**Hand-over after the customer visit: metal-gear RC servo**

The customer is a small radio-control brand. Its pilots fly fast aerobatic models and find that servos of the mid-size class are too weak or too slow for the control surfaces. They want a mid-size, metal-gear digital servo for these aircraft: 5,000 a year, sold as a premium product.

**What it must do, at 8.4 V**
- 1.1 N m at stall and 0.35 N m lasting, enough to hold 1.7 kg on a 20 mm arm.
- 60 degrees in 0.06 s.
- Withstand a pushrod pull of 55 N at the tip of the output.
- Travel 60 degrees each way for pulses of 900 to 2,100 microseconds, at up to 333 Hz.
- A forced control surface must not turn the output more than 100 degrees from the middle.
- No more than 1 degree of free play at the arm.

**What it must fit**
- Arms with the 25-tooth, 5.9 mm spline and an M3 screw.
- An opening of 36 x 15.5 mm. Builders will widen it locally to 17.5 mm and notch one end for the lead.
- Four open-ended 4 mm mounting holes on 42 x 7.4 mm centres.
- At most 24 mm deep below the mounting face and 18 mm high above it.
- A receiver that supplies 5 to 8.4 V through a three-pin plug at 2.54 mm pitch, supply in the middle. The plug carries 3 A lasting and 5 A peak.

**Other points**
- Mass 50 g at most.
- It lives with engine vibration, so nothing may work loose.
- Stripped gears are common after a crash. The customer's workshop wants to replace them without soldering.

## Design

**1. What the pushrod asks of the motor**

Holding 1.7 kg on a 20 mm arm takes 1.7 x 9.81 x 0.02 = 0.33 N m, so the 0.35 N m lasting rating covers it. Stall torque on the same arm is 1.1 / 0.02 = 55 N. The speed target is 1,000 degrees a second, or 167 rpm.

A can that stays inside a 15 mm body with 0.8 mm walls is 13.4 mm across. I take a 17 mm coreless motor instead, 14.6 mm long, with 9.5 mN m at stall and 28,000 rpm. At equal length, torque goes roughly with diameter squared, so the smaller can gives about 5.9 mN m. It would need a ratio near 260, and 60 degrees would take 0.09 s. The 17 mm can stands 1 mm out of each side, within the 17.5 mm that builders allow.

**2. Four stages folded over the motor**

Speed allows a ratio of at most 28,000 / 167 = 168. Torque wants 1.1 / (0.0095 x 0.72) = 161, taking 72% efficiency.

Three stages can't reach that. Wheels of about 13 mm fit across the case, which allows about 8:41 at module 0.3 and 12:32 at module 0.4, and 5.1 x 5.1 x 2.67 is only about 70. So there are four:

| Stage | Teeth | Module | Wheel width, mm |
|---|---|---|---|
| 1 | 8:41 | 0.3 | 1.0 |
| 2 | 11:33 | 0.3 | 1.3 |
| 3 | 9:35 | 0.3 | 2.4 |
| 4 | 12:32 | 0.4 | 3.1 |

Together they give 159.4:1, 1% under the torque figure. Five axes in a row would need 29.35 mm of centre distances, plus 8.5 mm for the motor and 6.55 mm for the output wheel: 44 mm in a 35.5 mm body. I fold the train. The first and third gears share one 2 mm pin, and the second gear stands above the motor. Motor and output are then 16.15 mm apart.

**3. Tooth metals follow the load**

Tooth force grows from 9.5 / 1.2 = 8 N at the motor to 1,100 / 6.4 = 172 N at the output.

- The motor pinion is brass, and the fast first wheel is 7075-T6 aluminium for low inertia.
- The second mesh is hardened 42CrMo4.
- The last two meshes are case-hardened 16MnCr5. I estimate up to 2,230 MPa on their flanks at stall, against about 2,400 MPa allowed; this is still to be tested.

Each compound gear is a pinion with turned-down teeth, pressed into a notched wheel. The notches carry the torque, so the drive doesn't rely on friction.

**4. A bush where there is no deck**

The second gear's axis lies 0.75 mm from the motor's, directly over the spinning motor pinion. A small aluminium bridge spans the pinion and carries the bush. The two motor screws clamp bridge, deck and motor together. The second wheel is hat-shaped and covers the bridge's boss, so the bush takes no extra height.

**5. An output shaft with its sensor inside**

The output runs in two ball bearings, 6 x 10 and 5 x 9 mm, with their middles 7.6 mm apart. The lower one sits on a hollow post of the deck.

- Upper bearing, worst arm direction, with 172 / cos 20° = 183 N from the teeth: 55 x 14.05 / 7.6 + 183 x 2.1 / 7.6 = 152 N.
- Lower bearing, arm turned the other way: 55 x 6.45 / 7.6 + 183 x 5.5 / 7.6 = 179 N. That is about the static rating of so small a bearing, and may exceed it. Before release I must compare both loads with the maker's ratings; if the lower bearing falls short, a stronger one has to find room in the hub.

A potentiometer on its own gear would add backlash to the control loop. I put it under the deck, on the output's axis. Its post passes through the bearing post to a sprung acetal key in the output gear.

**6. Stops beyond the commanded travel**

A 2 mm finger on the output gear meets two lugs in the top cover at 90 degrees each way. At stall the contact sees 1,100 / 5.3 = 208 N on 0.6 x 2.3 mm, or 150 MPa, which 6061-T6 bears, as it yields at about 275 MPa. Commanded travel ends 30 degrees earlier. There is no buffer.

**7. Three milled case pieces**

At the lasting torque the winding makes 1.17² x 2.3 = 3.1 W. A plastic case would keep that heat in. Die castings would need three tools, and their bearing seats, bush seats and threads would still be milled. At 5,000 a year, for a premium product, I mill all three from 6061-T6 and anodise them.

The seams lie at 5.6 and 21.2 mm. The upper one is level with the underside of the tabs, so the top cover carries the mounting load. Two pilots on the deck centre it with 0.04 mm a side. The tall pilot guides it before pin and trunnion enter their bushes.

**8. Board and current**

The board lies low beside the motor. A MOSFET bridge drives the motor, and a shunt measures its current. At stall the motor draws 3.6 A and the whole servo up to 3.7 A; after 0.5 s the controller is to fold back to 1.15 A. It also ends any pulse in which the motor reaches 3.6 A, because a reversal at speed would otherwise draw twice that. Three 1.2 mm cores leave through a rubber grommet. The potentiometer's wires have a loop of slack, so the board can be lifted out.

Without a fuse, a short on the board could set the lead on fire. A 4 A chip fuse therefore sits under the board, next to the supply's pad and ahead of all other parts. It bears the 3.7 A at stall and opens within 5 s at 10 A. That current warms the lead's 0.33 mm² cores by about 4.7 degrees a second, or 23 degrees in all. The fuse is still to be tested with repeated stalls in a hot case, with a shorted board, and with weaker faults that it clears slowly or not at all.

**Making**
- Middle case: pockets from below, then the deck with all gear centres in one set-up.
- Top cover: all three seats in one set-up.
- Pinions and wheels: turned and hobbed. The 2.02 mm gear bores are reamed before hardening, because we can't grind so small a bore. They are gauged after pressing.
- Output gear: metal injection moulded, because its spline is finer than our finest hob. The wheel is then hobbed, case-hardened, and the bearing seats ground.
- Bridge: milled. Control board: FR4 with reflowed parts. Bushes: turned phosphor bronze. Key and grommet: moulded. Insulator: die-cut PET.
- Bought: motor, potentiometer, bearings, centre pin, screws, fuse, seal, lead with plug.

**Assembly**
1. Press in the bushes, the drive key and then the bearings, and press the wheels onto their pinions with retaining compound and the motor pinion onto its shaft.
2. Screw the potentiometer under the deck, its blade along the case.
3. Fit the centre pin and first gear, then the motor from below, the bridge and both motor screws.
4. Add the second gear, output gear and third gear, each straight down, and grease them.
5. Fit the top cover and four M1.4 screws.
6. Thread the lead through the grommet, solder it and the motor's and potentiometer's wires to the board, seat the grommet, and bed the board in silicone.
7. Fit the bottom cover with its insulator and four screws. All twelve screws get thread locker. Stick on the seal.

**Service:** four screws free the top cover. The first gear also needs the bridge off.

**Check against the brief**
- Stall torque 1.1 N m: 0.0095 x 159.4 x 0.72 = 1.09, about 1% short at the assumed efficiency; to be tested. If that confirms it, the ratio must rise toward the 168 that speed allows.
- Lasting torque 0.35 N m, 1.7 kg on 20 mm: 1.09 x 1.15 / 3.6 = 0.35 at the motor's rated current; to be tested, with its heating.
- 60 degrees in 0.06 s: 0.057 s at steady no-load speed. Run-up adds about 5 x 10⁻⁸ kg m² x 2,930 rad/s / 0.0095 N m = 0.015 s, so from rest I expect a miss, to be tested. Does the customer count from rest? That needs a stronger motor and a lower ratio; whether such a motor fits the opening and stays within the plug's 5 A is still to be checked.
- 55 N at the tip: not shown, because of the lower bearing; to be tested once its rating is settled.
- Travel, pulse range and 333 Hz: the gearing allows 60 degrees each way; firmware to be tested.
- Forced travel under 100 degrees: stopped at 90 up to stall torque; crash loads on the unbuffered stops to be tested.
- Free play under 1 degree: estimated 0.85; to be tested.
- Spline, M3 screw, mounting holes and plug: met, with 25 teeth on 5.9 mm, an M3 thread 5 mm deep, four open 4 mm holes on 42 x 7.4 mm, and three contacts at 2.54 mm with the supply in the middle.
- Opening: met, 35.6 x 15 mm with the seal (36 x 15.5 allowed) and 17 mm over the motor (17.5 allowed). The grommet stands out 2.8 mm and uses the notch.
- Depth and height: met, 21.2 and 16.3 mm against 24 and 18 mm.
- Supply of 5 to 8.4 V: to be tested at both ends. Current: 3.7 A at stall and 1.2 A lasting by calculation. Uncapped, reversing at speed could draw 2 x 3.6 = 7.2 A, over the plug's 5 A, so the controller caps the motor at 3.6 A, which slows reversals. The fold-back and these peaks are to be tested.
- Mass under 50 g: estimated 43 g; to be weighed.
- Vibration: to be tested.
- Gear change without soldering: met for the four driven gears, missed for the motor pinion, which is pressed on the motor. The motor's wires need a plug at the board instead of solder, latched against vibration, so that motor and pinion change together; its room and a 3.6 A contact are to be worked out.
- Premium cost level: not costed.

**Trade-offs I accept**
- The motor windows are open and the seams have no gasket, so water gets in.
- The first pinion has 0.45 mm of rim.
- Only 0.35 mm of deck remains under the centre pin's bush.

Besides the fuse's tests, one hazard stays open: the output goes free without power, and so also once the fuse has blown, and in flight the pilot then loses that surface. Does the customer give each surface a second servo, on its own supply, that can hold it? If not, a way to hold it without power has to be worked out.

The model that follows still lacks the motor plug. I hold its release for that, for the lower bearing's rating, and for the customer's answers on speed and on the free output.

design.py (build123d, millimetres) builds the pieces and their assembly, and ends with product, the parts list, where each made piece names the folder of its shop programs. Its other words: bodies: what moves as one, the first standing still; joins: how the copies of a body hold; joints: a tree, each at 0 in the pose drawn; flexible: thin and springy; stops: copies that meet at the end of a range; couples: gears, screws, belts and cables; cables: drawn only; order: each copy with the way it comes from, and how far; show: about six seconds of the product at work; part_of: the larger machine; yearly: how many are made in a year; spec: the ratings, loads, sizes and flows of such a product; drives: what moves each axis; tools: tool points with their payload. Part 1 of 2:

FILE: design.py
"""Mid-size digital servo: machined case, coreless motor, four spur stages, potentiometer and control board.

The three case pieces and the bridge share one origin, the middle of the base. X runs toward the lead, Z up the output.
"""
from functools import cache
from math import acos, cos, hypot, pi, radians, sin, tan
from typing import NamedTuple

from build123d import *


# ---- Case, outside
LENGTH, WIDTH, CORNER_R = 35.5, 15, 1.2
LOW_SEAM, HIGH_SEAM = 5.6, 21.2
TAB_TOP, SHOULDER, PANEL_TOP, BOSS_TOP = 23.4, 31.6, 32.3, 33
TAB_LENGTH = 48
MOUNT_X, MOUNT_Y, MOUNT_D, THROAT = 21, 3.7, 4, 2.6  # mid-size servo mounting, 42 x 7.4
TAB_CHAMFER, TAB_CHAMFER_FROM = 0.25, 17
CHAMFER = 0.3  # shoulder, panel, boss and base
PANEL_R, BOSS_D = 6.8, 11.4
NOSE_X, NOSE_HALF, CHEEK_X, CHEEK_HALF = -15.4, 2.8, -13.2, 4.8  # narrow end of the raised panel
RAMP_X, RAMP_ANGLE = -11, 6  # from here the panel slopes down to its nose
SCREW_X, SCREW_Y = 16.35, 6.05
RELIEF_R, RELIEF_BLEND = 1.6, 0.7  # round the upper screws
RECESS_R, RECESS_DEPTH = 2, 1.8  # round the lower screws
WINDOW_WIDTH, WINDOW_FOOT = 10.2, 3.6
GROOVES, GROOVE_FOOT, GROOVE_PITCH, GROOVE_WIDTH, GROOVE_DEPTH = 5, 8.85, 1.95, 1.1, 0.3
GROOVE_SPAN, GROOVE_RUN_OUT_R = 15.8, 3  # the grooves run out on this radius, with its centres so far apart about each window
SEAL_D, SEAL_THICK = 7, 0.1


# ---- Gear train
class Gear(NamedTuple):
    module: float
    teeth: int
    shift: float
    tip_d: float

    @property
    def pitch_r(self):
        return self.module * self.teeth / 2

    @property
    def root_r(self):
        return self.pitch_r - self.module * (1.25 - self.shift)


class Stub(NamedTuple):
    """The turned-down teeth of a pinion, and the bore of its wheel that is notched for them."""
    d: float
    pilot_d: float


PRESSURE_ANGLE, BACKLASH = 20, 0.01  # backlash: off each gear's teeth
MOTOR_PINION, FIRST_WHEEL = Gear(0.3, 8, 0.6, 3.26), Gear(0.3, 41, -0.6, 12.54)  # 0.3 is the finest hob
FIRST_PINION, SECOND_WHEEL = Gear(0.3, 11, 0.6, 4.2), Gear(0.3, 33, -0.6, 10.1)
SECOND_PINION, THIRD_WHEEL = Gear(0.3, 9, 0.5, 3.5), Gear(0.3, 35, -0.5, 10.8)
THIRD_PINION, OUTPUT_WHEEL = Gear(0.4, 12, 0.5, 6), Gear(0.4, 32, -0.5, 13.1)  # 160 : 1 in all
MOTOR_X = -8.2
CENTRE_X = MOTOR_X + MOTOR_PINION.pitch_r + FIRST_WHEEL.pitch_r
OUTER_X = CENTRE_X - FIRST_PINION.pitch_r - SECOND_WHEEL.pitch_r
OUTPUT_X = CENTRE_X + THIRD_PINION.pitch_r + OUTPUT_WHEEL.pitch_r
TRAVEL, COMMANDED = 90, 60  # each way: to the stops, and as far as the receiver's pulse asks

FIT, PRESS, LEAD_IN = 0.02, 0.02, 0.2  # play a side of a pilot; interference on a bush's diameter; chamfer of a seat
DECK_PLAY = 0.04  # a side of the deck's two pilots: more than they and the top cover's gear room stray together
END_PLAY = 0.05  # at each end of a compound gear, and over the output's collar
PIN_D, PIN_LENGTH, TRUNNION = 2, 12.5, 1.35  # the centre pin, and the second pinion's two ground ends of the same diameter
GEAR_BORE = PIN_D + 0.02  # running fit of the first and third gear once their pressed-on wheels have closed it; reamed before hardening, as no wheel grinds so small a bore
CENTRE_BUSH_BORE, OUTER_BUSH_BORE = PIN_D + 0.015, PIN_D + 0.02  # reamed; pressing closes them by up to 0.009, to a slip and a running fit
BUSH_D, CENTRE_BUSH_LENGTH, OUTER_BUSH_LENGTH, BUSH_PROUD = 3.5, 1.65, 1.4, 0.1
FIRST_STUB, SECOND_STUB, THIRD_STUB = Stub(3.7, 3.2), Stub(3.1, 2.6), Stub(5.4, 4.6)
STUB_PRESS, NOTCH_PLAY, NOTCH_R = 0.015, 0.01, 0.05  # on the stub's diameter; across a notch; its corners, as round as the tumbled teeth's
EDGE = 0.1  # chamfer of tooth ends, bushes and trunnions
MOTOR_PINION_Z, MOTOR_PINION_LENGTH = 19.45, 2
FIRST_WIDTH, SECOND_WIDTH, THIRD_WIDTH, OUTPUT_WIDTH = 1, 1.3, 2.4, 3.1
HAT_D, HAT_HOLLOW_D, HAT_DEPTH, HAT_CROWN = 6.8, 5.3, 1.45, 2  # second wheel

# ---- Case, inside: all
MOTOR_Z = 18.4  # seat of the motor's face, and the top of the windows
DECK_TOP, PILOT_TOP, BOARD_ROOM_TOP, FLOOR = 20.3, 21.9, 17.6, 0.8
ROOM_LENGTH, ROOM_WIDTH, ROOM_CORNER, ROOM_R = 33.8, 13.4, 4.6, 3  # eight-sided gear room
LUG_Z, CEILING = 27.3, 29.8  # underside of the stop lugs and of the roof
LUG_FROM, LUG_R, LUG_INNER_R, GEAR_ROOM = 1.5, 1.05, 5.1, 0.3
GUIDE_X, GUIDE_TOP = -13.2, 23.3  # the tall pilot, which guides the top cover before pin and trunnion enter their bushes
FIRST_ROOM_D = 13  # its cutter also takes a shallow flute from the bearing post
MOTOR_BORE, MOTOR_WALL = 17.1, 0.8
BOARD_ROOM_WIDTH, END_WALL, SCREW_POST_R, POCKET_R = 11.8, 1.2, 1.6, 1.6
TRAY_END, TRAY_TONGUE, LIP_FROM, LIP_TO = 13.9, 6.8, 2.4, 13.2
PEGS, PEG_D, PEG_Z, PEG_PLAY = [(11, -6.9), (12, 6.9)], 2, 4.3, 0.05  # staggered, so that the board fits one way only
NOTCH_WIDTH, NOTCH_HEIGHT = 5, 3  # for the grommet
POST_LEDGE_D, POST_TOP, POST_BORE = 5.8, 24.5, 3.2  # post of the lower bearing
SHAFT_HOLE_D, SEAT_RELIEF_D, SEAT_RELIEF = 6.2, 8.4, 0.1
BRIDGE_X, BRIDGE_WIDTH, BRIDGE_LENGTH, BRIDGE_R = -7.7, 5.8, 13.3, 2
BRIDGE_SEAT, BRIDGE_UNDER, BRIDGE_TOP, BRIDGE_BOSS_TOP = 21, 21.65, 22.35, 23.8
BRIDGE_BOSS_D, BRIDGE_TUNNEL = 5, 4.2
INSULATOR_THICK, INSULATOR_GAP = 0.2, 0.3

# ---- Output gear and drive key
SPLINE_D, SPLINE_ROOT_D, SPLINE_TEETH, SPLINE_LAND = 5.9, 5.3, 25, 2  # 25T 5.9 mm servo spline; land in degrees
SPLINE_FOOT, SPLINE_TOP, SPLINE_CHAMFER = 32.8, 37.5, 0.45
ARM_SCREW_D, ARM_THREAD_DEPTH, ARM_HOLE_DEPTH, ARM_CORE_D, ARM_SINK_D = 3, 5, 6, 2.5, 3.7  # M3 arm screw
HUB_Z, HUB_D, OUTPUT_WHEEL_Z, COLLAR_D = 22.2, 10.6, 24, 6.5
HUB_RELIEF_D, HUB_RELIEF = 7.8, 0.25
STOP_WIDTH, STOP_REACH, STOP_TOP = 2, 5.6, 29.6  # finger whose flat flanks meet the lugs
KEY_POCKET_LENGTH, KEY_POCKET_WIDTH, KEY_TOP, KEY_HEIGHT = 7, 3.4, 26.6, 1.6
KEY_WALL, KEY_PRESS, KEY_GRIP, KEY_MOUTH = 0.8, 0.08, 0.08, 0.25  # its ends are pressed in the pocket, its sides spring on the blade

# ---- Bought parts
UPPER_BORE, UPPER_D, LOWER_BORE, LOWER_D, BEARING_WIDTH = 6, 10, 5, 9, 2.5  # MR106 and MR95
UPPER_SEAT_D, LOWER_SEAT_D = UPPER_D - 0.01, LOWER_D - 0.01  # N6: both outer rings are pressed in
JOURNAL_D, POST_D = UPPER_BORE - 0.005, LOWER_BORE - 0.01  # g5 and g6: both inner rings slide on
MOTOR_D, MOTOR_CAN, MOTOR_CAP = 17, 14, 0.6
MOTOR_SHAFT_D, MOTOR_NOSE_D, MOTOR_NOSE, MOTOR_SCREW_Y, MOTOR_THREAD = 1.5, 5, 0.8, 4.25, 3
MOTOR_END_D, MOTOR_KNURL, MOTOR_TAG_Y, MOTOR_TAG = 1, 0.03, 3.6, 2.3
POT_D, POT_HEIGHT, POT_PILOT_D, POT_PILOT, POT_EAR = 9.5, 2.8, 5, 1, 0.8
POT_SCREW_R, POT_ANGLE, POT_POST_D, POT_BLADE, POT_POST_TOP = 6.2, -30, 3, 1.5, 26.4
POT_LUG_X, POT_LUG_PITCH, POT_LUG = -3.3, 1.5, 1.8
CASE_SCREW_D, CASE_SCREW_PITCH, CASE_SCREW_LENGTH, CASE_SCREW_HOLE = 1.4, 0.3, 6, 1.6
CASE_THREAD_DEPTH, CASE_HOLE_DEPTH = 4.3, 4.9
SMALL_SCREW_D, SMALL_SCREW_PITCH, SMALL_SCREW_HOLE, SMALL_HEAD_HOLE = 1.6, 0.35, 1.8, 3.3
MOTOR_SCREW_LENGTH, POT_SCREW_LENGTH = 5, 3
MOTOR_SCREW_HEAD, POT_SCREW_HEAD = (2.8, 0.8), (3.2, 1.3)  # across and high: JCIS 10-70 type 3, which leaves 0.25 a side in the bridge, and ISO 7045
DRILL_POINT = 140
PLUG_LENGTH, PLUG_WIDTH, PLUG_THICK, PLUG_PITCH = 14, 7.9, 2.6, 2.54  # JR servo plug

# ---- Board, grommet and wires
BOARD_X, BOARD_Z, BOARD_LENGTH, BOARD_WIDTH, BOARD_THICK, BOARD_R = 7.75, 4.2, 14.2, 13.2, 0.8, 1.5
BOARD_PLAY, LEDGE_GAP = 0.1, 0.1  # round the board, and under it
LEAD_PADS = [(5.2, y) for y in (-2.3, 0, 2.3)]  # ground, supply, signal
MOTOR_PADS = [(-0.9, y) for y in (-MOTOR_TAG_Y, MOTOR_TAG_Y)]
POT_PADS = [(-5.4, y) for y in (-POT_LUG_PITCH, 0, POT_LUG_PITCH)]
POWER_HOLE, SIGNAL_HOLE = 0.9, 0.5
FUSE_X, FUSE = 10, (3.2, 1.6, 0.6)  # chip fuse 1206, under the board and next to the supply's pad
CORE_D, MOTOR_WIRE_D, POT_WIRE_D = 1.2, 0.8, 0.6
LOOP_X, LOOP_Z, LOOP_R = 10.5, 7, 1.9  # slack of the potentiometer's wires
FLANGE_WIDTH, FLANGE_HEIGHT, FLANGE_THICK, INNER_FLANGE_THICK = 6.4, 3.7, 1.1, 0.8
NECK_WIDTH, NECK_HEIGHT, LEAD_SLOT = 5.2, 3.3, (3.5, 1.1)  # notch and lead squeeze its wall by 18%
SNOUT_LENGTH, SNOUT_ROOT, SNOUT_TIP, GROMMET_BLEND = 1.7, (5.6, 2.9), (5, 2.3), 0.25
HANK_AT, HANK_LEAN = (39.2, -13.2, 7.8), 57  # middle of the hank's lower bight; slope of its long axis
HANK_WAIST, HANK_SPAN, HANK_SLACK, HANK_EYE, HANK_LAYERS = 11, 18, 3.5, 1.4, 6
TIE_D, TIE_PITCH, TIE_SKEW = 1.3, 1.6, 0.15
PLUG_AT, PLUG_YAW, PLUG_PITCH_DOWN, PLUG_ROLL = (33.6, -6.6, 3.3), 33, 18, 34

# ---- Heights that follow
FIRST_Z = DECK_TOP + BUSH_PROUD + END_PLAY
UPPER_PINION_Z = BRIDGE_BOSS_TOP + BUSH_PROUD + END_PLAY
SECOND_Z = UPPER_PINION_Z - HAT_DEPTH
THIRD_Z = CEILING - BUSH_PROUD - END_PLAY
FIRST_PINION_LENGTH, UPPER_PINION_LENGTH = UPPER_PINION_Z - END_PLAY - FIRST_Z, THIRD_Z - UPPER_PINION_Z
CENTRE_SEAT, OUTER_SEAT = CENTRE_BUSH_LENGTH - BUSH_PROUD, OUTER_BUSH_LENGTH - BUSH_PROUD
COLLAR_TOP = CEILING - END_PLAY
BOARD_TOP, LEDGE_Z = BOARD_Z + BOARD_THICK, BOARD_Z - LEDGE_GAP
LEAD_Z = LOW_SEAM + NOTCH_HEIGHT / 2
GROOVE_LEVELS = [GROOVE_FOOT + k * GROOVE_PITCH for k in range(GROOVES)]
CORNERS = [(sx * SCREW_X, sy * SCREW_Y) for sx, sy in ((-1, -1), (1, -1), (1, 1), (-1, 1))]
MOUNTS = [(sx * MOUNT_X, sy * MOUNT_Y) for sx, sy in ((-1, -1), (1, -1), (1, 1), (-1, 1))]
MOTOR_SCREWS = [(MOTOR_X, y) for y in (-MOTOR_SCREW_Y, MOTOR_SCREW_Y)]
POT_EARS = [(r * cos(radians(POT_ANGLE)), r * sin(radians(POT_ANGLE))) for r in (-POT_SCREW_R, POT_SCREW_R)]
POT_SCREWS = [(OUTPUT_X + x, y) for x, y in POT_EARS]
ON_BASE = (Align.CENTER, Align.CENTER, Align.MIN)
HANGING = (Align.CENTER, Align.CENTER, Align.MAX)


def level(z):
    return Plane.XY.offset(z)


def polar(r, angle):
    return r * cos(angle), r * sin(angle)


def rims(part, z, radius):
    """The circular edges of that radius at that height."""
    return [e for e in part.edges().filter_by(GeomType.CIRCLE) if abs(e.radius - radius) < 1e-4 and abs(e.arc_center.Z - z) < 1e-4]


def drilled(d, core_d, depth):
    """A blind hole from z = 0 downward, which ends in the point of its core drill."""
    with BuildPart() as hole:
        with BuildSketch(Plane.XZ):
            point = core_d / 2 / tan(radians(DRILL_POINT / 2))
            Polygon((0, 0), (0, -depth[1] - point), (core_d / 2, -depth[1]), (core_d / 2, -depth[0]), (d / 2, -depth[0]), (d / 2, 0), align=None)
        revolve(axis=Axis.Z)
    return hole.part


# ---------------------------------------------------------------- outlines
def half_tooth(gear, r, backlash):
    """Half the angle that an involute tooth fills at radius r."""
    angle = radians(PRESSURE_ANGLE)
    roll = acos(min(1, gear.pitch_r * cos(angle) / r))
    thickness = pi / 2 + 2 * gear.shift * tan(angle) - backlash / gear.module
    return thickness / gear.teeth + (tan(angle) - angle) - (tan(roll) - roll)


def teeth(gear, backlash=BACKLASH):
    """A spur gear's outline, with a tooth on +X."""
    tip, root = gear.tip_d / 2, gear.root_r
    foot = max(root, gear.pitch_r * cos(radians(PRESSURE_ANGLE)))
    pitch, at_foot, at_tip = 2 * pi / gear.teeth, half_tooth(gear, foot, backlash), half_tooth(gear, tip, backlash)
    with BuildSketch() as outline:
        with BuildLine():
            for middle in (k * pitch for k in range(gear.teeth)):
                for side in (-1, 1):
                    ThreePointArc(*[polar(r, middle + side * half_tooth(gear, r, backlash)) for r in (foot, (foot + tip) / 2, tip)])
                    if foot > root:
                        Line(polar(root, middle + side * at_foot), polar(foot, middle + side * at_foot))
                ThreePointArc(polar(tip, middle - at_tip), polar(tip, middle), polar(tip, middle + at_tip))
                ThreePointArc(polar(root, middle + at_foot), polar(root, middle + pitch / 2), polar(root, middle + pitch - at_foot))
        make_face()
    return outline.sketch


def notches(pinion, stub):
    """The broached bore that takes a pinion's turned-down teeth: it follows their flanks, and is tight on their tips only."""
    flanks, tight_r = teeth(pinion, BACKLASH - NOTCH_PLAY), (stub.d - STUB_PRESS) / 2
    with BuildSketch() as outline:
        add(flanks)
        with Locations(Rot(0, 0, 180 / pinion.teeth)):
            Circle(tight_r, mode=Mode.INTERSECT)
        fillet([v for v in outline.vertices() if hypot(v.X, v.Y) > tight_r - 1e-4], NOTCH_R)
        Circle(stub.pilot_d / 2)
    return outline.sketch


def body_outline(inset=0):
    with BuildSketch() as outline:
        RectangleRounded(LENGTH - 2 * inset, WIDTH - 2 * inset, CORNER_R - inset)
    return outline.sketch


def tab_outline():
    with BuildSketch() as outline:
        RectangleRounded(TAB_LENGTH, WIDTH, CORNER_R)
    return outline.sketch


def corner_cuts(radius):
    """The four corners of the body, each rounded about its screw."""
    with BuildSketch() as cuts:
        with GridLocations(2 * SCREW_X + 2 * radius, 2 * SCREW_Y + 2 * radius, 2, 2):
            RectangleRounded(4 * radius, 4 * radius, radius)
    return cuts.sketch


def tower_outline():
    """The top cover above its tabs."""
    cuts = corner_cuts(RELIEF_R)
    with BuildSketch() as outline:
        Rectangle(LENGTH, WIDTH)
        add(cuts, mode=Mode.SUBTRACT)
        fillet([v for v in outline.vertices() if abs(v.X) > LENGTH / 2 - 1e-4 or abs(v.Y) > WIDTH / 2 - 1e-4], RELIEF_BLEND)
    return outline.sketch


def panel_outline():
    cheek = Vector(CHEEK_X - OUTPUT_X, CHEEK_HALF)
    touch = acos(cheek.X / cheek.length) - acos(PANEL_R / cheek.length)
    x, y = OUTPUT_X + PANEL_R * cos(touch), PANEL_R * sin(touch)
    with BuildSketch() as outline:
        with BuildLine():
            Polyline((x, y), (CHEEK_X, CHEEK_HALF), (NOSE_X, NOSE_HALF), (NOSE_X, -NOSE_HALF), (CHEEK_X, -CHEEK_HALF), (x, -y))
            ThreePointArc((x, -y), (OUTPUT_X + PANEL_R, 0), (x, y))
        make_face()
    return outline.sketch


def gear_room(inset=0):
    with BuildSketch() as outline:
        Rectangle(ROOM_LENGTH, ROOM_WIDTH)
        chamfer(outline.vertices(), ROOM_CORNER)
        fillet(outline.vertices(), ROOM_R)
        if inset:
            offset(amount=-inset)
    return outline.sketch


def upper_room():
    """The gear room under the roof: a lug on each side ends the stop finger's track."""
    room, stop_x = gear_room(), OUTPUT_X - STOP_WIDTH / 2
    with BuildSketch() as outline:
        add(room)
        with Locations((LUG_FROM, 0)):
            Rectangle(stop_x - LUG_FROM, WIDTH, align=(Align.MIN, Align.CENTER), mode=Mode.SUBTRACT)
        with Locations((CENTRE_X, 0)):
            Circle(THIRD_WHEEL.tip_d / 2 + GEAR_ROOM)
        with Locations((OUTPUT_X, 0)):
            Circle(LUG_INNER_R)
        fillet([v for v in outline.vertices() if abs(v.Y) > ROOM_WIDTH / 2 - 1e-4 and LUG_FROM - 1e-4 < v.X < stop_x + 1e-4], LUG_R)
    return outline.sketch


def pilot(start, end):
    """One of the two raised ends of the deck, which centre the top cover."""
    room = gear_room(DECK_PLAY)
    with BuildSketch() as outline:
        add(room)
        with Locations(((start + end) / 2, 0)):
            Rectangle(end - start, WIDTH, mode=Mode.INTERSECT)
    return outline.sketch


def bridge_outline(inset=0):
    with BuildSketch() as outline:
        with Locations((BRIDGE_X, 0)):
            RectangleRounded(BRIDGE_WIDTH - 2 * inset, BRIDGE_LENGTH - 2 * inset, BRIDGE_R - inset)
    return outline.sketch


def first_wheel_room():
    with BuildSketch() as outline:
        with Locations((CENTRE_X, 0)):
            Circle(FIRST_ROOM_D / 2)
    return outline.sketch


def motor_room():
    """The motor's bore, squared where it breaks through both sides."""
    with BuildSketch() as outline:
        with Locations((MOTOR_X, 0)):
            Circle(MOTOR_BORE / 2)
            Rectangle(WINDOW_WIDTH, 2 * WIDTH)
    return outline.sketch


def board_room():
    end, side = LENGTH / 2 - END_WALL, BOARD_ROOM_WIDTH / 2
    with BuildSketch() as outline:
        with Locations((MOTOR_X, 0)):
            Rectangle(end - MOTOR_X, BOARD_ROOM_WIDTH, align=(Align.MIN, Align.CENTER))
            Circle(MOTOR_BORE / 2 + MOTOR_WALL, mode=Mode.SUBTRACT)
        with Locations(*CORNERS):
            Circle(SCREW_POST_R, mode=Mode.SUBTRACT)
        fillet([v for v in outline.vertices() if v.X > end - 1e-4 or abs(v.Y) > side - 1e-4], POCKET_R)
    return outline.sketch


def board_rebate():
    with BuildSketch() as outline:
        with Locations((BOARD_X, 0)):
            RectangleRounded(BOARD_LENGTH + 2 * BOARD_PLAY, BOARD_WIDTH + 2 * BOARD_PLAY, BOARD_R + BOARD_PLAY)
    return outline.sketch


def lips():
    """Two strips under the middle case: they clock the bottom cover, and the board is bedded on them."""
    with BuildSketch() as outline:
        with Locations(((LIP_FROM + LIP_TO) / 2, 0)):
            Rectangle(LIP_TO - LIP_FROM, BOARD_WIDTH + 2 * BOARD_PLAY - 2 * FIT)
            Rectangle(LENGTH, BOARD_ROOM_WIDTH, mode=Mode.SUBTRACT)
    return outline.sketch


def pegs():
    """A round peg on each lip, which stands in a notch of the board's edge."""
    strips = lips()
    with BuildSketch() as outline:
        with Locations(*PEGS):
            Circle(PEG_D / 2)
        Rectangle(LENGTH, strips.bounding_box().size.Y, mode=Mode.INTERSECT)
    return outline.sketch


def tray(inset=0):
    half = BOARD_ROOM_WIDTH / 2 - inset
    with BuildSketch() as outline:
        with Locations((MOTOR_X, 0)):
            Rectangle(TRAY_END - inset - MOTOR_X, 2 * half, align=(Align.MIN, Align.CENTER))
            fillet(outline.vertices().group_by(Axis.X)[-1], POCKET_R)
            Circle(half)
    return outline.sketch


def tray_pocket():
    """The tray, carried on between the screw recesses at both ends."""
    middle = tray()
    with BuildSketch() as outline:
        add(middle)
        SlotOverall(LENGTH - 2 * END_WALL, TRAY_TONGUE)
    return outline.sketch


def groove_outline():
    """What one groove takes from the wall: a band round each end, which runs out beside the windows."""
    core = body_outline(GROOVE_DEPTH)
    with BuildSketch() as outline:
        Rectangle(LENGTH + 2, WIDTH + 2)
        add(core, mode=Mode.SUBTRACT)
        with Locations((MOTOR_X, 0)):
            Rectangle(GROOVE_SPAN, 2 * WIDTH, mode=Mode.SUBTRACT)
            with GridLocations(GROOVE_SPAN, WIDTH + 2 * (GROOVE_RUN_OUT_R - GROOVE_DEPTH), 2, 2):
                Circle(GROOVE_RUN_OUT_R)
    return outline.sketch


# ---------------------------------------------------------------- case
@cache
def make_top_cover():
    tabs, tower, panel, room, upper = tab_outline(), tower_outline(), panel_outline(), gear_room(), upper_room()
    with BuildPart() as cover:
        # flange with both tabs
        with BuildSketch(level(HIGH_SEAM)):
            add(tabs)
            with Locations(*MOUNTS):
                Circle(MOUNT_D / 2, mode=Mode.SUBTRACT)
            with GridLocations(TAB_LENGTH, 2 * MOUNT_Y, 2, 2):
                Rectangle(TAB_LENGTH - 2 * MOUNT_X, THROAT, mode=Mode.SUBTRACT)
        extrude(amount=TAB_TOP - HIGH_SEAM)
        chamfer(cover.edges().group_by(Axis.Z)[-1], TAB_CHAMFER)
        with Locations(level(HIGH_SEAM)):
            Box(2 * TAB_CHAMFER_FROM, WIDTH, TAB_TOP - HIGH_SEAM, align=ON_BASE)
        with Locations(*[(x, y, TAB_TOP) for x, y in CORNERS]):
            Hole(CASE_SCREW_HOLE / 2)
        # gear house, raised panel and boss
        with BuildSketch(level(TAB_TOP)):
            add(tower)
        extrude(amount=SHOULDER - TAB_TOP)
        chamfer(cover.edges().group_by(Axis.Z)[-1], CHAMFER)
        with BuildSketch(level(SHOULDER)):
            add(panel)
        extrude(amount=PANEL_TOP - SHOULDER)
        chamfer(cover.edges().group_by(Axis.Z)[-1], CHAMFER)
        with Locations(Location((RAMP_X, 0, PANEL_TOP), (0, -RAMP_ANGLE, 0))):
            Box(RAMP_X - NOSE_X + 1, WIDTH, 1, align=(Align.MAX, Align.CENTER, Align.MIN), mode=Mode.SUBTRACT)
        with Locations((OUTPUT_X, 0, PANEL_TOP)):
            Cylinder(BOSS_D / 2, BOSS_TOP - PANEL_TOP, align=ON_BASE)
        chamfer(cover.edges().group_by(Axis.Z)[-1], CHAMFER)
        # gear room and stop track
        with BuildSketch(level(HIGH_SEAM)):
            add(room)
        extrude(amount=LUG_Z - HIGH_SEAM, mode=Mode.SUBTRACT)
        chamfer(cover.faces().sort_by(Axis.Z)[0].inner_wires().sort_by(SortBy.LENGTH)[-1].edges(), LEAD_IN)
        with BuildSketch(level(LUG_Z)):
            add(upper)
        extrude(amount=CEILING - LUG_Z, mode=Mode.SUBTRACT)
        # seats of the MR106 bearing and of both bushes
        with Locations((OUTPUT_X, 0, CEILING)):
            Cylinder(UPPER_SEAT_D / 2, BEARING_WIDTH, align=ON_BASE, mode=Mode.SUBTRACT)
            Cone(LUG_INNER_R, UPPER_SEAT_D / 2, LEAD_IN / 2, align=ON_BASE, mode=Mode.SUBTRACT)
            Cylinder(SEAT_RELIEF_D / 2, BEARING_WIDTH + SEAT_RELIEF, align=ON_BASE, mode=Mode.SUBTRACT)
            Cylinder(SHAFT_HOLE_D / 2, BOSS_TOP - CEILING, align=ON_BASE, mode=Mode.SUBTRACT)
        for x, depth in ((CENTRE_X, CENTRE_SEAT), (OUTER_X, OUTER_SEAT)):
            with Locations((x, 0, CEILING)):
                Cylinder(BUSH_D / 2, depth, align=ON_BASE, mode=Mode.SUBTRACT)
        chamfer(rims(cover, CEILING, BUSH_D / 2), LEAD_IN)
    return cover.part


@cache
def make_middle_case():
    outline, strips, studs, groove = body_outline(), lips(), pegs(), groove_outline()
    guide, low_pilot = pilot(-LENGTH / 2, GUIDE_X), pilot(OUTPUT_X, LENGTH / 2)
    wheel, bridge, motor, board = first_wheel_room(), bridge_outline(), motor_room(), board_room()
    tapped = drilled(CASE_SCREW_D, CASE_SCREW_D - CASE_SCREW_PITCH, (CASE_THREAD_DEPTH, CASE_HOLE_DEPTH))
    with BuildPart() as case:
        with BuildSketch(level(LOW_SEAM)):
            add(outline)
        extrude(amount=HIGH_SEAM - LOW_SEAM)
        with BuildSketch(*[level(z) for z in GROOVE_LEVELS]):
            add(groove)
        extrude(amount=GROOVE_WIDTH, mode=Mode.SUBTRACT)
        # deck: pilots, bearing post and the pockets of the first wheel and the bridge
        with BuildSketch(level(HIGH_SEAM)):
            add(low_pilot)
        extrude(amount=PILOT_TOP - HIGH_SEAM)
        with BuildSketch(level(HIGH_SEAM)):
            add(guide)
        extrude(amount=GUIDE_TOP - HIGH_SEAM)
        chamfer(case.edges().group_by(Axis.Z)[-1], CHAMFER)
        with Locations((OUTPUT_X, 0, HIGH_SEAM)):
            Cylinder(POST_LEDGE_D / 2, HUB_Z - HIGH_SEAM, align=ON_BASE)
            Cylinder(POST_D / 2, POST_TOP - HIGH_SEAM, align=ON_BASE)  # MR95 bearing
        chamfer(case.edges().group_by(Axis.Z)[-1], LEAD_IN)
        with BuildSketch(level(DECK_TOP)):
            add([wheel, bridge])
        extrude(amount=POST_TOP - DECK_TOP, mode=Mode.SUBTRACT)
        with Locations((CENTRE_X, 0, DECK_TOP)):
            Cylinder(BUSH_D / 2, CENTRE_SEAT, align=HANGING, mode=Mode.SUBTRACT)
        chamfer(rims(case, DECK_TOP, BUSH_D / 2), LEAD_IN)
        # underside: lips and pegs, motor bore with its windows, board room and the grommet's notch
        with BuildSketch(level(BOARD_TOP)):
            add(strips)
        extrude(amount=LOW_SEAM - BOARD_TOP)
        with BuildSketch(level(PEG_Z)):
            add(studs)
        extrude(amount=BOARD_TOP - PEG_Z)
        chamfer(case.edges().group_by(Axis.Z)[0], LEAD_IN)
        with BuildSketch(level(LOW_SEAM)):
            add(motor)
        extrude(amount=MOTOR_Z - LOW_SEAM, mode=Mode.SUBTRACT)
        with BuildSketch(level(LOW_SEAM)):
            add(board)
        extrude(amount=BOARD_ROOM_TOP - LOW_SEAM, mode=Mode.SUBTRACT)
        with Locations((LENGTH / 2, 0, LOW_SEAM)):
            Box(3 * END_WALL, NOTCH_WIDTH, NOTCH_HEIGHT, align=ON_BASE, mode=Mode.SUBTRACT)
        # holes through the deck
        with Locations((MOTOR_X, 0, DECK_TOP)):
            Hole(MOTOR_NOSE_D / 2)
        with Locations(*[(x, y, DECK_TOP) for x, y in MOTOR_SCREWS]):
            Hole(SMALL_SCREW_HOLE / 2)
        with Locations((OUTPUT_X, 0, BOARD_ROOM_TOP)):
            Hole(POST_BORE / 2)
            Cylinder(POT_PILOT_D / 2, POT_PILOT + LEAD_IN, align=ON_BASE, mode=Mode.SUBTRACT)
        with Locations(*[(x, y, BOARD_ROOM_TOP) for x, y in POT_SCREWS]):
            Hole(SMALL_SCREW_D / 2)
        chamfer(rims(case, MOTOR_Z, MOTOR_NOSE_D / 2) + rims(case, BOARD_ROOM_TOP, POT_PILOT_D / 2), LEAD_IN)
        # M1.4 in each corner, from above and from below
        with Locations(*[Location((x, y, z), (turn, 0, 0)) for x, y in CORNERS for z, turn in ((HIGH_SEAM, 0), (LOW_SEAM, 180))]):
            add(tapped, mode=Mode.SUBTRACT)
    return case.part


@cache
def make_bottom_cover():
    outline, recesses, motor, rebate, hollow = body_outline(), corner_cuts(RECESS_R), motor_room(), board_rebate(), tray_pocket()
    with BuildPart() as cover:
        extrude(outline, LOW_SEAM)
        chamfer(cover.edges().group_by(Axis.Z)[0], CHAMFER)
        extrude(recesses, RECESS_DEPTH, mode=Mode.SUBTRACT)
        with BuildSketch(level(LEDGE_Z)):
            add(rebate)
        extrude(amount=LOW_SEAM - LEDGE_Z, mode=Mode.SUBTRACT)
        chamfer(cover.faces().sort_by(Axis.Z)[-1].inner_wires()[0].edges(), LEAD_IN)
        with BuildSketch(level(WINDOW_FOOT)):
            add(motor)
        extrude(amount=LOW_SEAM - WINDOW_FOOT, mode=Mode.SUBTRACT)
        with BuildSketch(level(FLOOR)):
            add(hollow)
        extrude(amount=LOW_SEAM - FLOOR, mode=Mode.SUBTRACT)
        with Locations(*[(x, y, LOW_SEAM) for x, y in CORNERS]):
            Hole(CASE_SCREW_HOLE / 2)
    return cover.part


@cache
def make_bridge():
    """Spans the motor pinion and carries the second gear's lower bush."""
    outline, wheel = bridge_outline(FIT), first_wheel_room()
    with BuildPart() as bridge:
        with BuildSketch(level(DECK_TOP)):
            add(outline)
        extrude(amount=BRIDGE_TOP - DECK_TOP)
        with BuildSketch(level(DECK_TOP)):
            add(wheel)
            Rectangle(LENGTH, BRIDGE_TUNNEL)
        extrude(amount=BRIDGE_UNDER - DECK_TOP, mode=Mode.SUBTRACT)
        with Locations(*[(x, y, BRIDGE_TOP) for x, y in MOTOR_SCREWS]):
            CounterBoreHole(SMALL_SCREW_HOLE / 2, SMALL_HEAD_HOLE / 2, BRIDGE_TOP - BRIDGE_SEAT)
        with Locations((OUTER_X, 0, BRIDGE_BOSS_TOP)):
            Cylinder(BRIDGE_BOSS_D / 2, BRIDGE_BOSS_TOP - BRIDGE_TOP, align=HANGING)
            Cylinder(BUSH_D / 2, OUTER_SEAT, align=HANGING, mode=Mode.SUBTRACT)
        chamfer(rims(bridge, BRIDGE_BOSS_TOP, BUSH_D / 2), LEAD_IN)
    return bridge.part


def bush(bore, length):
    """The pin or trunnion enters at z = 0."""
    with BuildPart() as part:
        Cylinder((BUSH_D + PRESS) / 2, length, align=ON_BASE)
        chamfer(part.edges().filter_by(GeomType.CIRCLE), EDGE)
        Hole(bore / 2)
        chamfer(rims(part, 0, bore / 2), LEAD_IN)
    return part.part


def make_centre_bush():
    return bush(CENTRE_BUSH_BORE, CENTRE_BUSH_LENGTH)


def make_outer_bush():
    return bush(OUTER_BUSH_BORE, OUTER_BUSH_LENGTH)


def make_insulator():
    outline = tray(INSULATOR_GAP)
    with BuildPart() as sheet:
        extrude(outline, INSULATOR_THICK)
    return sheet.part


def make_grommet():
    """Built about the lead's axis (X), from the outside of the end wall."""
    with BuildPart() as grommet:
        with BuildSketch(Plane.YZ):
            RectangleRounded(FLANGE_WIDTH, FLANGE_HEIGHT, 0.4)
        extrude(amount=FLANGE_THICK)
        fillet(grommet.edges().group_by(Axis.X)[-1], GROMMET_BLEND)
        with BuildSketch(Plane.YZ.offset(FLANGE_THICK)):
            RectangleRounded(*SNOUT_ROOT, 0.6)
        with BuildSketch(Plane.YZ.offset(FLANGE_THICK + SNOUT_LENGTH)):
            RectangleRounded(*SNOUT_TIP, 0.6)
        loft()
        fillet(grommet.edges().group_by(Axis.X)[-1], GROMMET_BLEND)
        with BuildSketch(Plane.YZ):
            Rectangle(NECK_WIDTH, NECK_HEIGHT)
        extrude(amount=-END_WALL)
        with BuildSketch(Plane.YZ.offset(-END_WALL)):
            with Locations((0, -NECK_HEIGHT / 2)):
                RectangleRounded(NECK_WIDTH + 0.8, NECK_HEIGHT + 0.6, 0.4, align=(Align.CENTER, Align.MIN))
        extrude(amount=-INNER_FLANGE_THICK)
        with BuildSketch(Plane.YZ):
            SlotOverall(*LEAD_SLOT)
        extrude(amount=WIDTH, both=True, mode=Mode.SUBTRACT)
    return grommet.part


def make_board():
    with BuildPart() as board:
        with BuildSketch():
            RectangleRounded(BOARD_LENGTH, BOARD_WIDTH, BOARD_R)
            with Locations(*LEAD_PADS, *MOTOR_PADS):
                Circle(POWER_HOLE / 2, mode=Mode.SUBTRACT)
            with Locations(*POT_PADS):
                Circle(SIGNAL_HOLE / 2, mode=Mode.SUBTRACT)
            with Locations(*[(x - BOARD_X, y) for x, y in PEGS]):
                Circle(PEG_D / 2 + PEG_PLAY, mode=Mode.SUBTRACT)
        extrude(amount=BOARD_THICK)
    return board.part


# ---------------------------------------------------------------- gears
def tooth_end(tip_d, z, way):
    """What the chamfer takes from the ends of teeth that run up (1) or down (-1) from z."""
    with BuildPart() as ring:
        with BuildSketch(Plane.XZ):
            Polygon((tip_d / 2 - EDGE, z), (tip_d / 2 + EDGE, z), (tip_d / 2 + EDGE, z + 2 * way * EDGE), align=None)
        revolve(axis=Axis.Z)
    return ring.part


def notched_hole(pinion, stub, depth):
    """From z = 0 upward, with the countersink by which the pinion enters."""
    outline, mouth = notches(pinion, stub), stub.d + EDGE
    with BuildPart() as hole:
        extrude(outline, depth)
        Cone(mouth / 2, 0, mouth / 2, align=ON_BASE)
    return hole.part


def make_motor_pinion():
    outline, end = teeth(MOTOR_PINION), tooth_end(MOTOR_PINION.tip_d, MOTOR_PINION_LENGTH, -1)
    with BuildPart() as pinion:
        extrude(outline, MOTOR_PINION_LENGTH)
        add(end, mode=Mode.SUBTRACT)
        Hole(MOTOR_END_D / 2)
        chamfer(rims(pinion, 0, MOTOR_END_D / 2), EDGE)
    return pinion.part


def stepped_teeth(gear, length, stub, stub_length):
    """A pinion's teeth, turned down at z = 0, where its wheel is pressed on up to the step."""
    outline, ends = teeth(gear), [tooth_end(stub.d, 0, 1), tooth_end(gear.tip_d, length, -1)]
    with BuildPart() as pinion:
        extrude(outline, length)
        with BuildSketch():
            Circle(gear.tip_d)
            Circle(stub.d / 2, mode=Mode.SUBTRACT)
        extrude(amount=stub_length, mode=Mode.SUBTRACT)
        add(ends, mode=Mode.SUBTRACT)
    return pinion.part


def bored_pinion(gear, length, stub, stub_length):
    body = stepped_teeth(gear, length, stub, stub_length)
    with BuildPart() as pinion:
        add(body)
        Hole(GEAR_BORE / 2)
        chamfer(rims(pinion, 0, GEAR_BORE / 2) + rims(pinion, length, GEAR_BORE / 2), LEAD_IN)
    return pinion.part


def make_first_pinion():
    return bored_pinion(FIRST_PINION, FIRST_PINION_LENGTH, FIRST_STUB, FIRST_WIDTH)


def make_third_pinion():
    return bored_pinion(THIRD_PINION, UPPER_PINION_LENGTH, THIRD_STUB, THIRD_WIDTH)


def make_second_pinion():
    """Too small for a bore, so it is cut on its own shaft, whose ends run in the outer bushes."""
    body = stepped_teeth(SECOND_PINION, UPPER_PINION_LENGTH, SECOND_STUB, HAT_CROWN)
    with BuildPart() as pinion:
        Cylinder(PIN_D / 2, UPPER_PINION_LENGTH + 2 * TRUNNION, align=ON_BASE)
        chamfer(pinion.edges().filter_by(GeomType.CIRCLE), EDGE)
        with Locations(level(TRUNNION)):
            add(body)
    return pinion.part


def flat_wheel(gear, width, pinion, stub):
    outline, hole = teeth(gear), notched_hole(pinion, stub, width)
    ends = [tooth_end(gear.tip_d, 0, 1), tooth_end(gear.tip_d, width, -1)]
    with BuildPart() as wheel:
        extrude(outline, width)
        add([hole, *ends], mode=Mode.SUBTRACT)
    return wheel.part


def make_first_wheel():
    return flat_wheel(FIRST_WHEEL, FIRST_WIDTH, FIRST_PINION, FIRST_STUB)


def make_third_wheel():
    return flat_wheel(THIRD_WHEEL, THIRD_WIDTH, THIRD_PINION, THIRD_STUB)


def make_second_wheel():
    """Hat-shaped: its hollow covers the bridge's boss."""
    outline, end, hole = teeth(SECOND_WHEEL), tooth_end(SECOND_WHEEL.tip_d, 0, 1), notched_hole(SECOND_PINION, SECOND_STUB, HAT_CROWN)
    with BuildPart() as wheel:
        extrude(outline, SECOND_WIDTH)
        add(end, mode=Mode.SUBTRACT)
        Cylinder(HAT_D / 2, HAT_DEPTH + HAT_CROWN, align=ON_BASE)
        chamfer(wheel.edges().group_by(Axis.Z)[-1], LEAD_IN)
        Cylinder(HAT_HOLLOW_D / 2, HAT_DEPTH, align=ON_BASE, mode=Mode.SUBTRACT)
        with Locations(Location((0, 0, HAT_DEPTH + HAT_CROWN), (180, 0, 0))):
            add(hole, mode=Mode.SUBTRACT)
    return wheel.part


def output_body(wheel, stock=0):
    """The output gear round that outline of its wheel, with grinding stock on both bearing seats and their shoulders. Z = 0 is the hub's end."""
    foot, top = OUTPUT_WHEEL_Z - HUB_Z, SPLINE_TOP - HUB_Z
    end = tooth_end(OUTPUT_WHEEL.tip_d, foot + OUTPUT_WIDTH, -1)
    pitch, land = 2 * pi / SPLINE_TEETH, radians(SPLINE_LAND / 2)
    tooth = ((SPLINE_D / 2, -land), (SPLINE_D / 2, land), (SPLINE_ROOT_D / 2, pitch / 2))
    with BuildPart() as gear:
        with BuildSketch(level(foot)):
            add(wheel)
        extrude(amount=OUTPUT_WIDTH)
        add(end, mode=Mode.SUBTRACT)
        Cylinder(HUB_D / 2, foot, align=ON_BASE)
        with BuildSketch(level(foot)):
            Rectangle(STOP_REACH, STOP_WIDTH, align=(Align.MIN, Align.CENTER))
        extrude(amount=STOP_TOP - OUTPUT_WHEEL_Z)
        Cylinder(COLLAR_D / 2, COLLAR_TOP - HUB_Z + stock, align=ON_BASE)
        Cylinder(JOURNAL_D / 2 + stock, SPLINE_FOOT - HUB_Z, align=ON_BASE)  # MR106 bearing
        chamfer(gear.edges().group_by(Axis.Z)[-1], (JOURNAL_D - SPLINE_D) / 2 + stock)
        with BuildSketch(level(SPLINE_FOOT - HUB_Z)):
            Polygon(*[polar(r, k * pitch + a) for k in range(SPLINE_TEETH) for r, a in tooth], align=None)
        extrude(amount=SPLINE_TOP - SPLINE_FOOT)
        with BuildSketch(Plane.XZ):
            Polygon((SPLINE_D / 2 - SPLINE_CHAMFER, top), (SPLINE_D / 2 + SPLINE_CHAMFER, top - 2 * SPLINE_CHAMFER), (SPLINE_D / 2 + SPLINE_CHAMFER, top), align=None)
        revolve(axis=Axis.Z, mode=Mode.SUBTRACT)
        Cylinder(LOWER_SEAT_D / 2 - stock, BEARING_WIDTH - stock, align=ON_BASE, mode=Mode.SUBTRACT)  # MR95 bearing
        chamfer(rims(gear, 0, LOWER_SEAT_D / 2 - stock), LEAD_IN + stock)
        Cylinder(HUB_RELIEF_D / 2, BEARING_WIDTH + HUB_RELIEF, align=ON_BASE, mode=Mode.SUBTRACT)
        with BuildSketch():
            RectangleRounded(KEY_POCKET_LENGTH, KEY_POCKET_WIDTH, LEAD_IN)
        extrude(amount=KEY_TOP - HUB_Z, mode=Mode.SUBTRACT)
    return gear.part


@cache
def make_output_gear():
    """Its wheel is hobbed on a blank that is moulded in metal, since no hob is as fine as its spline."""
    body = output_body(teeth(OUTPUT_WHEEL))
    tapped = drilled(ARM_SCREW_D, ARM_CORE_D, (ARM_THREAD_DEPTH, ARM_HOLE_DEPTH))
    with BuildPart() as gear:
        add(body)
        with Locations(level(SPLINE_TOP - HUB_Z)):
            add(tapped, mode=Mode.SUBTRACT)
        chamfer(rims(gear, SPLINE_TOP - HUB_Z, ARM_SCREW_D / 2), (ARM_SINK_D - ARM_SCREW_D) / 2)
    return gear.part

def make_drive_key():
    """Turns the potentiometer without play, yet lets its blade slide endwise and sideways."""
    length, slot = KEY_POCKET_LENGTH - 2 * FIT, POT_BLADE - KEY_GRIP
    with BuildPart() as key:
        with BuildSketch():
            Rectangle(length - KEY_WALL, slot + 2 * KEY_WALL)
            with GridLocations(length - KEY_WALL, 0, 2, 1):
                RectangleRounded(KEY_WALL, KEY_POCKET_WIDTH + KEY_PRESS, LEAD_IN)
        extrude(amount=KEY_HEIGHT)
        chamfer(key.edges().group_by(Axis.Z)[-1], EDGE)
        with BuildSketch():
            RectangleRounded(length - 2 * KEY_WALL, slot, KEY_MOUTH)
        extrude(amount=KEY_HEIGHT, mode=Mode.SUBTRACT)
        chamfer(key.faces().sort_by(Axis.Z)[0].inner_wires()[0].edges(), KEY_MOUTH)
    return key.part


# ---------------------------------------------------------------- bought parts
def make_centre_pin():
    with BuildPart() as pin:
        Cylinder(PIN_D / 2, PIN_LENGTH, align=ON_BASE)
        chamfer(pin.edges().filter_by(GeomType.CIRCLE), LEAD_IN)
    return pin.part


def make_ring(bore, outside, inner):
    """One ring of an open ball bearing; the outer one takes in the balls and their cage"""
    split_d = bore + (outside - bore) / 4
    with BuildPart() as ring:
        Cylinder((split_d if inner else outside) / 2, BEARING_WIDTH, align=ON_BASE)
        Hole((bore if inner else split_d + 0.05) / 2)
        chamfer([e for z in (0, BEARING_WIDTH) for e in rims(ring, z, (bore if inner else outside) / 2)], 0.1)
        if not inner:
            with Locations((0, 0, 0), (0, 0, BEARING_WIDTH)):
                Cylinder(outside / 2 - (outside - bore) / 8, 0.4, mode=Mode.SUBTRACT)
    return ring.part


def make_motor_can():
    """Shell, front plate and the magnet on its bearing tube. The front face is z = 0."""
    with BuildPart() as can:
        Cylinder(MOTOR_D / 2, MOTOR_CAN, align=HANGING)
        fillet(can.edges().group_by(Axis.Z)[-1], 0.4)
        Cylinder(MOTOR_NOSE_D / 2 - FIT, MOTOR_NOSE, align=ON_BASE)
        with Locations((0, 0, -1.2)):
            Cylinder(7.6, MOTOR_CAN, align=HANGING, mode=Mode.SUBTRACT)
            Cylinder(6.6, 9.8, align=HANGING)
        Hole(MOTOR_SHAFT_D / 2 + FIT)
        with GridLocations(0, 2 * MOTOR_SCREW_Y, 1, 2):
            Cylinder(SMALL_SCREW_D / 2, MOTOR_THREAD, align=HANGING, mode=Mode.SUBTRACT)
    return can.part


def make_motor_rotor():
    """Shaft, commutator hub and cup winding."""
    with BuildPart() as rotor:
        with Locations((0, 0, -1.6)):
            Cylinder(7.4, 10.6, align=HANGING)
            Cylinder(6.8, 9.8, align=HANGING, mode=Mode.SUBTRACT)
        with Locations((0, 0, -12.2)):
            Cylinder(1.4, 1.6, align=HANGING)
        with Locations((0, 0, MOTOR_PINION_Z - MOTOR_Z)):  # the shoulder on which the pinion stops
            Cylinder(MOTOR_SHAFT_D / 2, MOTOR_PINION_Z - MOTOR_Z + MOTOR_CAN + MOTOR_CAP, align=HANGING)
            Cylinder((MOTOR_END_D + MOTOR_KNURL) / 2, MOTOR_PINION_LENGTH, align=ON_BASE)  # fine straight knurl, plain at its crests
        chamfer(rotor.edges().group_by(Axis.Z)[-1], EDGE)
    return rotor.part


def make_motor_cap():
    """Brush holder with both solder tags. Through its hole an anvil backs the shaft while the pinion is pressed on."""
    with BuildPart() as cap:
        with Locations((0, 0, -MOTOR_CAN)):
            Cylinder(MOTOR_D / 2, MOTOR_CAP, align=HANGING)
            Cylinder(7.6, 1.2, align=ON_BASE)
            Cylinder(6, 1.2, align=ON_BASE, mode=Mode.SUBTRACT)
            Cylinder(2.5, MOTOR_CAP + 1, align=HANGING)
            with GridLocations(0, 2 * MOTOR_TAG_Y, 1, 2):
                Box(0.3, 1.4, MOTOR_CAP + MOTOR_TAG, align=HANGING)
            Hole(MOTOR_SHAFT_D / 2 + FIT)
    return cap.part


def make_pot_body():
    """Its mounting face is z = 0."""
    with BuildPart() as pot:
        Cylinder(POT_D / 2, POT_HEIGHT, align=HANGING)
        with BuildSketch():
            SlotCenterToCenter(2 * POT_SCREW_R, 3.4, rotation=POT_ANGLE)
            with Locations(*POT_EARS):
                Circle(SMALL_SCREW_HOLE / 2, mode=Mode.SUBTRACT)
        extrude(amount=-POT_EAR)
        with Locations(*[(x, y, -POT_EAR) for x, y in POT_EARS]):
            Cylinder(1.8, POT_HEIGHT, align=HANGING, mode=Mode.SUBTRACT)
        Cylinder(POT_PILOT_D / 2 - FIT, POT_PILOT, align=ON_BASE)
        with Locations((0, 0, -2)):
            Cylinder(POT_POST_D / 2 + FIT, POT_HEIGHT + POT_PILOT, align=ON_BASE, mode=Mode.SUBTRACT)
        with Locations((POT_LUG_X, 0, -POT_HEIGHT)):
            with GridLocations(0, POT_LUG_PITCH, 1, 3):
                Box(0.3, 0.8, POT_LUG, align=HANGING)
    return pot.part


def make_pot_post():
    with BuildPart() as post:
        with Locations((0, 0, POT_POST_TOP - BOARD_ROOM_TOP)):
            Cylinder(POT_POST_D / 2, POT_POST_TOP - BOARD_ROOM_TOP + 2, align=HANGING)
            with GridLocations(0, POT_POST_D + POT_BLADE, 1, 2):
                Box(POT_POST_D, POT_POST_D, POT_POST_TOP - POST_TOP, align=HANGING, mode=Mode.SUBTRACT)
        chamfer(post.edges().group_by(Axis.Z)[-1], LEAD_IN)
    return post.part


def make_case_screw():
    with BuildPart() as screw:
        Cylinder(1.3, 1.4, align=ON_BASE)
        fillet(screw.edges().group_by(Axis.Z)[-1], 0.3)
        with BuildSketch(level(1.4)):
            RegularPolygon(0.65, 6, major_radius=False)
        extrude(amount=-0.9, mode=Mode.SUBTRACT)
        Cylinder(CASE_SCREW_D / 2, CASE_SCREW_LENGTH, align=HANGING)
        chamfer(screw.edges().group_by(Axis.Z)[0], 0.15)
    return screw.part


def make_pan_screw(length, head_d, head_height):
    with BuildPart() as screw:
        Cylinder(head_d / 2, head_height, align=ON_BASE)
        fillet(screw.edges().group_by(Axis.Z)[-1], 0.45 * head_height)
        with BuildSketch(level(head_height)):
            Rectangle(1.6, 0.4)
            Rectangle(0.4, 1.6)
        extrude(amount=-0.6 * head_height, mode=Mode.SUBTRACT)
        Cylinder(SMALL_SCREW_D / 2, length, align=HANGING)
        chamfer(screw.edges().group_by(Axis.Z)[0], 0.19)
    return screw.part


def make_plug_shell():
    """The lead enters at x = 0 and the mating face looks along -X."""
    with BuildPart() as shell:
        with BuildSketch(Plane.YZ):
            Rectangle(PLUG_WIDTH, PLUG_THICK)
        extrude(amount=-PLUG_LENGTH)
        chamfer(shell.edges().filter_by(Axis.X).group_by(Axis.Z)[-1], 0.6)  # the two bevels key it in the receiver
        with BuildSketch(Plane.YZ):
            with Locations((0, 0.1)):
                Rectangle(PLUG_WIDTH, PLUG_THICK + 0.2)
        extrude(amount=-5)
        with Locations((-2.5, 0, PLUG_THICK / 2 + 0.2)):
            Box(5, 0.4, 0.3)
        with GridLocations(0, PLUG_PITCH, 1, 3):
            Box(2 * (PLUG_LENGTH - 1.2), 1.7, 1.7, mode=Mode.SUBTRACT)
            Box(2 * PLUG_LENGTH, 0.9, 0.9, mode=Mode.SUBTRACT)
        with BuildSketch(Plane.YZ.offset(-PLUG_LENGTH)):
            with GridLocations(PLUG_PITCH, 0, 3, 1):
                Rectangle(1.8, 1.6)
        extrude(amount=0.7, taper=25, mode=Mode.SUBTRACT)
        with Locations((-8.5, 0, -PLUG_THICK / 2)):  # latch window, and the slits that free a tongue for each contact
            Box(2, PLUG_WIDTH, 1, mode=Mode.SUBTRACT)
            with GridLocations(0, PLUG_PITCH, 1, 3), GridLocations(0, 1.4, 1, 2):
                Box(3.5, 0.3, 1, align=(Align.MAX, Align.CENTER, Align.CENTER), mode=Mode.SUBTRACT)
    return shell.part


def make_plug_contact():
    with BuildPart() as contact:
        with BuildSketch(Plane.YZ.offset(1.2 - PLUG_LENGTH)):
            Rectangle(1.7, 1.7)
            Rectangle(0.64, 0.64, mode=Mode.SUBTRACT)
        extrude(amount=PLUG_LENGTH - 3)
    return contact.part


def make_fuse():
    """It hangs under the board, whose underside is z = 0."""
    with BuildPart() as fuse:
        Box(*FUSE, align=HANGING)
    return fuse.part


def make_seal():
    with BuildPart() as seal:
        Cylinder(SEAL_D / 2, SEAL_THICK, align=ON_BASE)
    return seal.part


# ---------------------------------------------------------------- places
def meshed(wheel_angle, wheel, pinion, toward):
    """The angle at which a pinion, lying in that direction from its wheel, has its teeth in the wheel's gaps."""
    return (toward + 180 + 180 / pinion.teeth - (wheel_angle - toward) * wheel.teeth / pinion.teeth) % (360 / pinion.teeth)


THIRD_ANGLE = meshed(0, OUTPUT_WHEEL, THIRD_PINION, 180)
SECOND_ANGLE = meshed(THIRD_ANGLE, THIRD_WHEEL, SECOND_PINION, 180)
FIRST_ANGLE = meshed(SECOND_ANGLE, SECOND_WHEEL, FIRST_PINION, 0)
MOTOR_ANGLE = meshed(FIRST_ANGLE, FIRST_WHEEL, MOTOR_PINION, 180)
HANK = Plane(HANK_AT, x_dir=(0, -cos(radians(HANK_LEAN)), sin(radians(HANK_LEAN))), z_dir=(-1, 0, 0))
PLUG_PLACE = Location(PLUG_AT) * Rot(0, 0, PLUG_YAW) * Rot(0, PLUG_PITCH_DOWN, 0) * Rot(PLUG_ROLL, 0, 0)


def lead_path():
    """The flat lead from the grommet, doubled and wound into a hank, to the plug: (middle, heading, across toward brown)."""
    def node(u, v, du, dv):
        return HANK.from_local_coords((u, v, 0)), HANK.x_dir * du + HANK.y_dir * dv, -HANK.z_dir

    def bight(u, r, way):
        return [node(u + way * r * sin(a), way * r * cos(a), way * cos(a), -way * sin(a)) for a in (k * pi / 4 for k in range(5))]

    def strand(first):
        nodes = []
        for layer in range(first, HANK_LAYERS, 2):
            inward = HANK_LAYERS - 1 - layer
            lane = (inward + 0.5) * CORE_D
            nodes += [node(HANK_WAIST, lane + CORE_D / 2, 1, 0)]
            nodes += bight(HANK_SPAN + (HANK_SLACK if layer < 2 else 0), lane + HANK_EYE, 1)
            nodes += [node(HANK_WAIST, CORE_D / 2 - lane, -1, 0)]
            if inward > 1:
                nodes += bight(0, lane - CORE_D / 2, -1)
        return nodes

    def tail(*rows):
        return [(Vector(at), Vector(heading), Vector(across).normalized()) for at, heading, across in rows]

    plug = Plane(PLUG_PLACE)
    from_servo = tail(((LENGTH / 2 + FLANGE_THICK + SNOUT_LENGTH, 0, LEAD_Z), (1, 0, 0), (0, -1, 0)),
                      ((26.5, -2.5, 4), (3, -2, -1), (-1, -4, 2)),
                      ((34.5, -3, 4.5), (2, 1, 2), (2, -2, -1)),
                      ((37, -2.5, 11), (1, -1, 4), (3, -1, -1)),
                      ((39, -7, 16), (0, -2, 1), (1, 0, 0)))
    from_plug = [(plug.from_local_coords((x, 0, 0)), plug.x_dir, -plug.y_dir * (PLUG_PITCH / CORE_D)) for x in (-2, 0)]
    from_plug += tail(((37.5, -1.5, 4), (2, 3, 2), (2, -2, 0)),
                      ((40.5, 0, 11), (1, 0, 4), (3, -1, 0)),
                      ((40, -6, 17), (0, -3, 2), (1, 0, 0)))
    to_plug = reversed(from_plug + strand(0) + bight(1, CORE_D - 0.2, -1))
    return from_servo + strand(1) + [(at, -heading, across) for at, heading, across in to_plug]


def tie_path():
    """Two turns of twist tie round the hank's waist, with both ends crossed behind it."""
    def node(u, v, w, dv, dw):
        return HANK.from_local_coords((HANK_WAIST + u + TIE_SKEW * v, CORE_D / 2 + v, w)), (HANK.y_dir + HANK.x_dir * TIE_SKEW) * dv + HANK.z_dir * dw

    half, r = HANK_LAYERS * CORE_D - 1.5 * CORE_D, (3 * CORE_D + TIE_D) / 2
    lap = [(-half, -r, -1, 0), (-half - 0.8 * r, 0, 0, 1), (-half, r, 4, 1), (0, r + 1, 1, 0), (half, r, 4, -1), (half + 0.8 * r, 0, 0, -1), (half, -r, -1, 0)]
    turns = [node(side * TIE_PITCH / 2, *place) for side in (-1, 1) for place in lap]
    return [node(-2 * TIE_PITCH, 3, -r - 2, -4, 1), *turns, node(2 * TIE_PITCH, -3, -r - 2, -4, -1)]


def wire(d, finish, nodes):
    return {"d": d, "finish": finish, "through": [["case", [round(c, 2) for c in Vector(at)], [round(c, 3) for c in Vector(heading).normalized()]] for at, heading in nodes]}


def lead_core(lane, finish):
    """One core from its pad through the grommet to its contact; lane 1 is brown, -1 orange."""
    x, y = LEAD_PADS[1 - lane]
    inside = [((BOARD_X + x, y, BOARD_TOP), (1, -y / 8, 2)), ((LENGTH / 2 - END_WALL - INNER_FLANGE_THICK, -lane * CORE_D, LEAD_Z), (1, 0, 0))]
    return wire(CORE_D, finish, inside + [(at + across * lane * CORE_D, heading) for at, heading, across in lead_path()])


def motor_wire(pad, finish):
    x, y = pad
    z = MOTOR_Z - MOTOR_CAN - MOTOR_CAP - MOTOR_TAG + MOTOR_WIRE_D / 2
    return wire(MOTOR_WIRE_D, finish, [((MOTOR_X, y, z), (1, 0, 0)), ((BOARD_X + x - (BOARD_Z - z), y, z), (1, 0, 0)), ((BOARD_X + x, y, BOARD_Z), (0, 0, 1))])


def pot_wire(pad, finish):
    """From its lug round a loop, which lets the board lift out of the case, to its pad."""
    x, y = pad
    lug_x, lug_z, high = OUTPUT_X + POT_LUG_X, BOARD_ROOM_TOP - POT_HEIGHT - POT_LUG, LOOP_Z + 2 * LOOP_R
    way = [(lug_x, lug_z, 0, -1), (lug_x + lug_z - high, high, 1, 0), (LOOP_X, high, 1, 0), (LOOP_X + LOOP_R, LOOP_Z + LOOP_R, 0, -1),
           (LOOP_X, LOOP_Z, -1, 0), (BOARD_X + x + LOOP_Z - BOARD_TOP, LOOP_Z, -1, 0), (BOARD_X + x, BOARD_TOP, 0, -1)]
    return wire(POT_WIRE_D, finish, [((u, y, z), (du, 0, dz)) for u, z, du, dz in way])


if __name__ == "__main__":
    centre_bush, outer_bush, case_screw = make_centre_bush(), make_outer_bush(), make_case_screw()
    motor_screw, pot_screw, contact = make_pan_screw(MOTOR_SCREW_LENGTH, *MOTOR_SCREW_HEAD), make_pan_screw(POT_SCREW_LENGTH, *POT_SCREW_HEAD), make_plug_contact()
    assembly = Compound(children=[
        Location((0, 0, 0)) * make_middle_case(),  # Middle case-1
        Location((0, 0, 0)) * make_top_cover(),  # Top cover-1
        Location((0, 0, 0)) * make_bottom_cover(),  # Bottom cover-1
        Location((0, 0, 0)) * make_bridge(),  # Bridge-1
        *[Location((CENTRE_X, 0, z), (turn, 0, 0)) * centre_bush for z, turn in ((DECK_TOP + BUSH_PROUD, 180), (CEILING - BUSH_PROUD, 0))],  # Centre bush
        *[Location((OUTER_X, 0, z), (turn, 0, 0)) * outer_bush for z, turn in ((BRIDGE_BOSS_TOP + BUSH_PROUD, 180), (CEILING - BUSH_PROUD, 0))],  # Outer bush
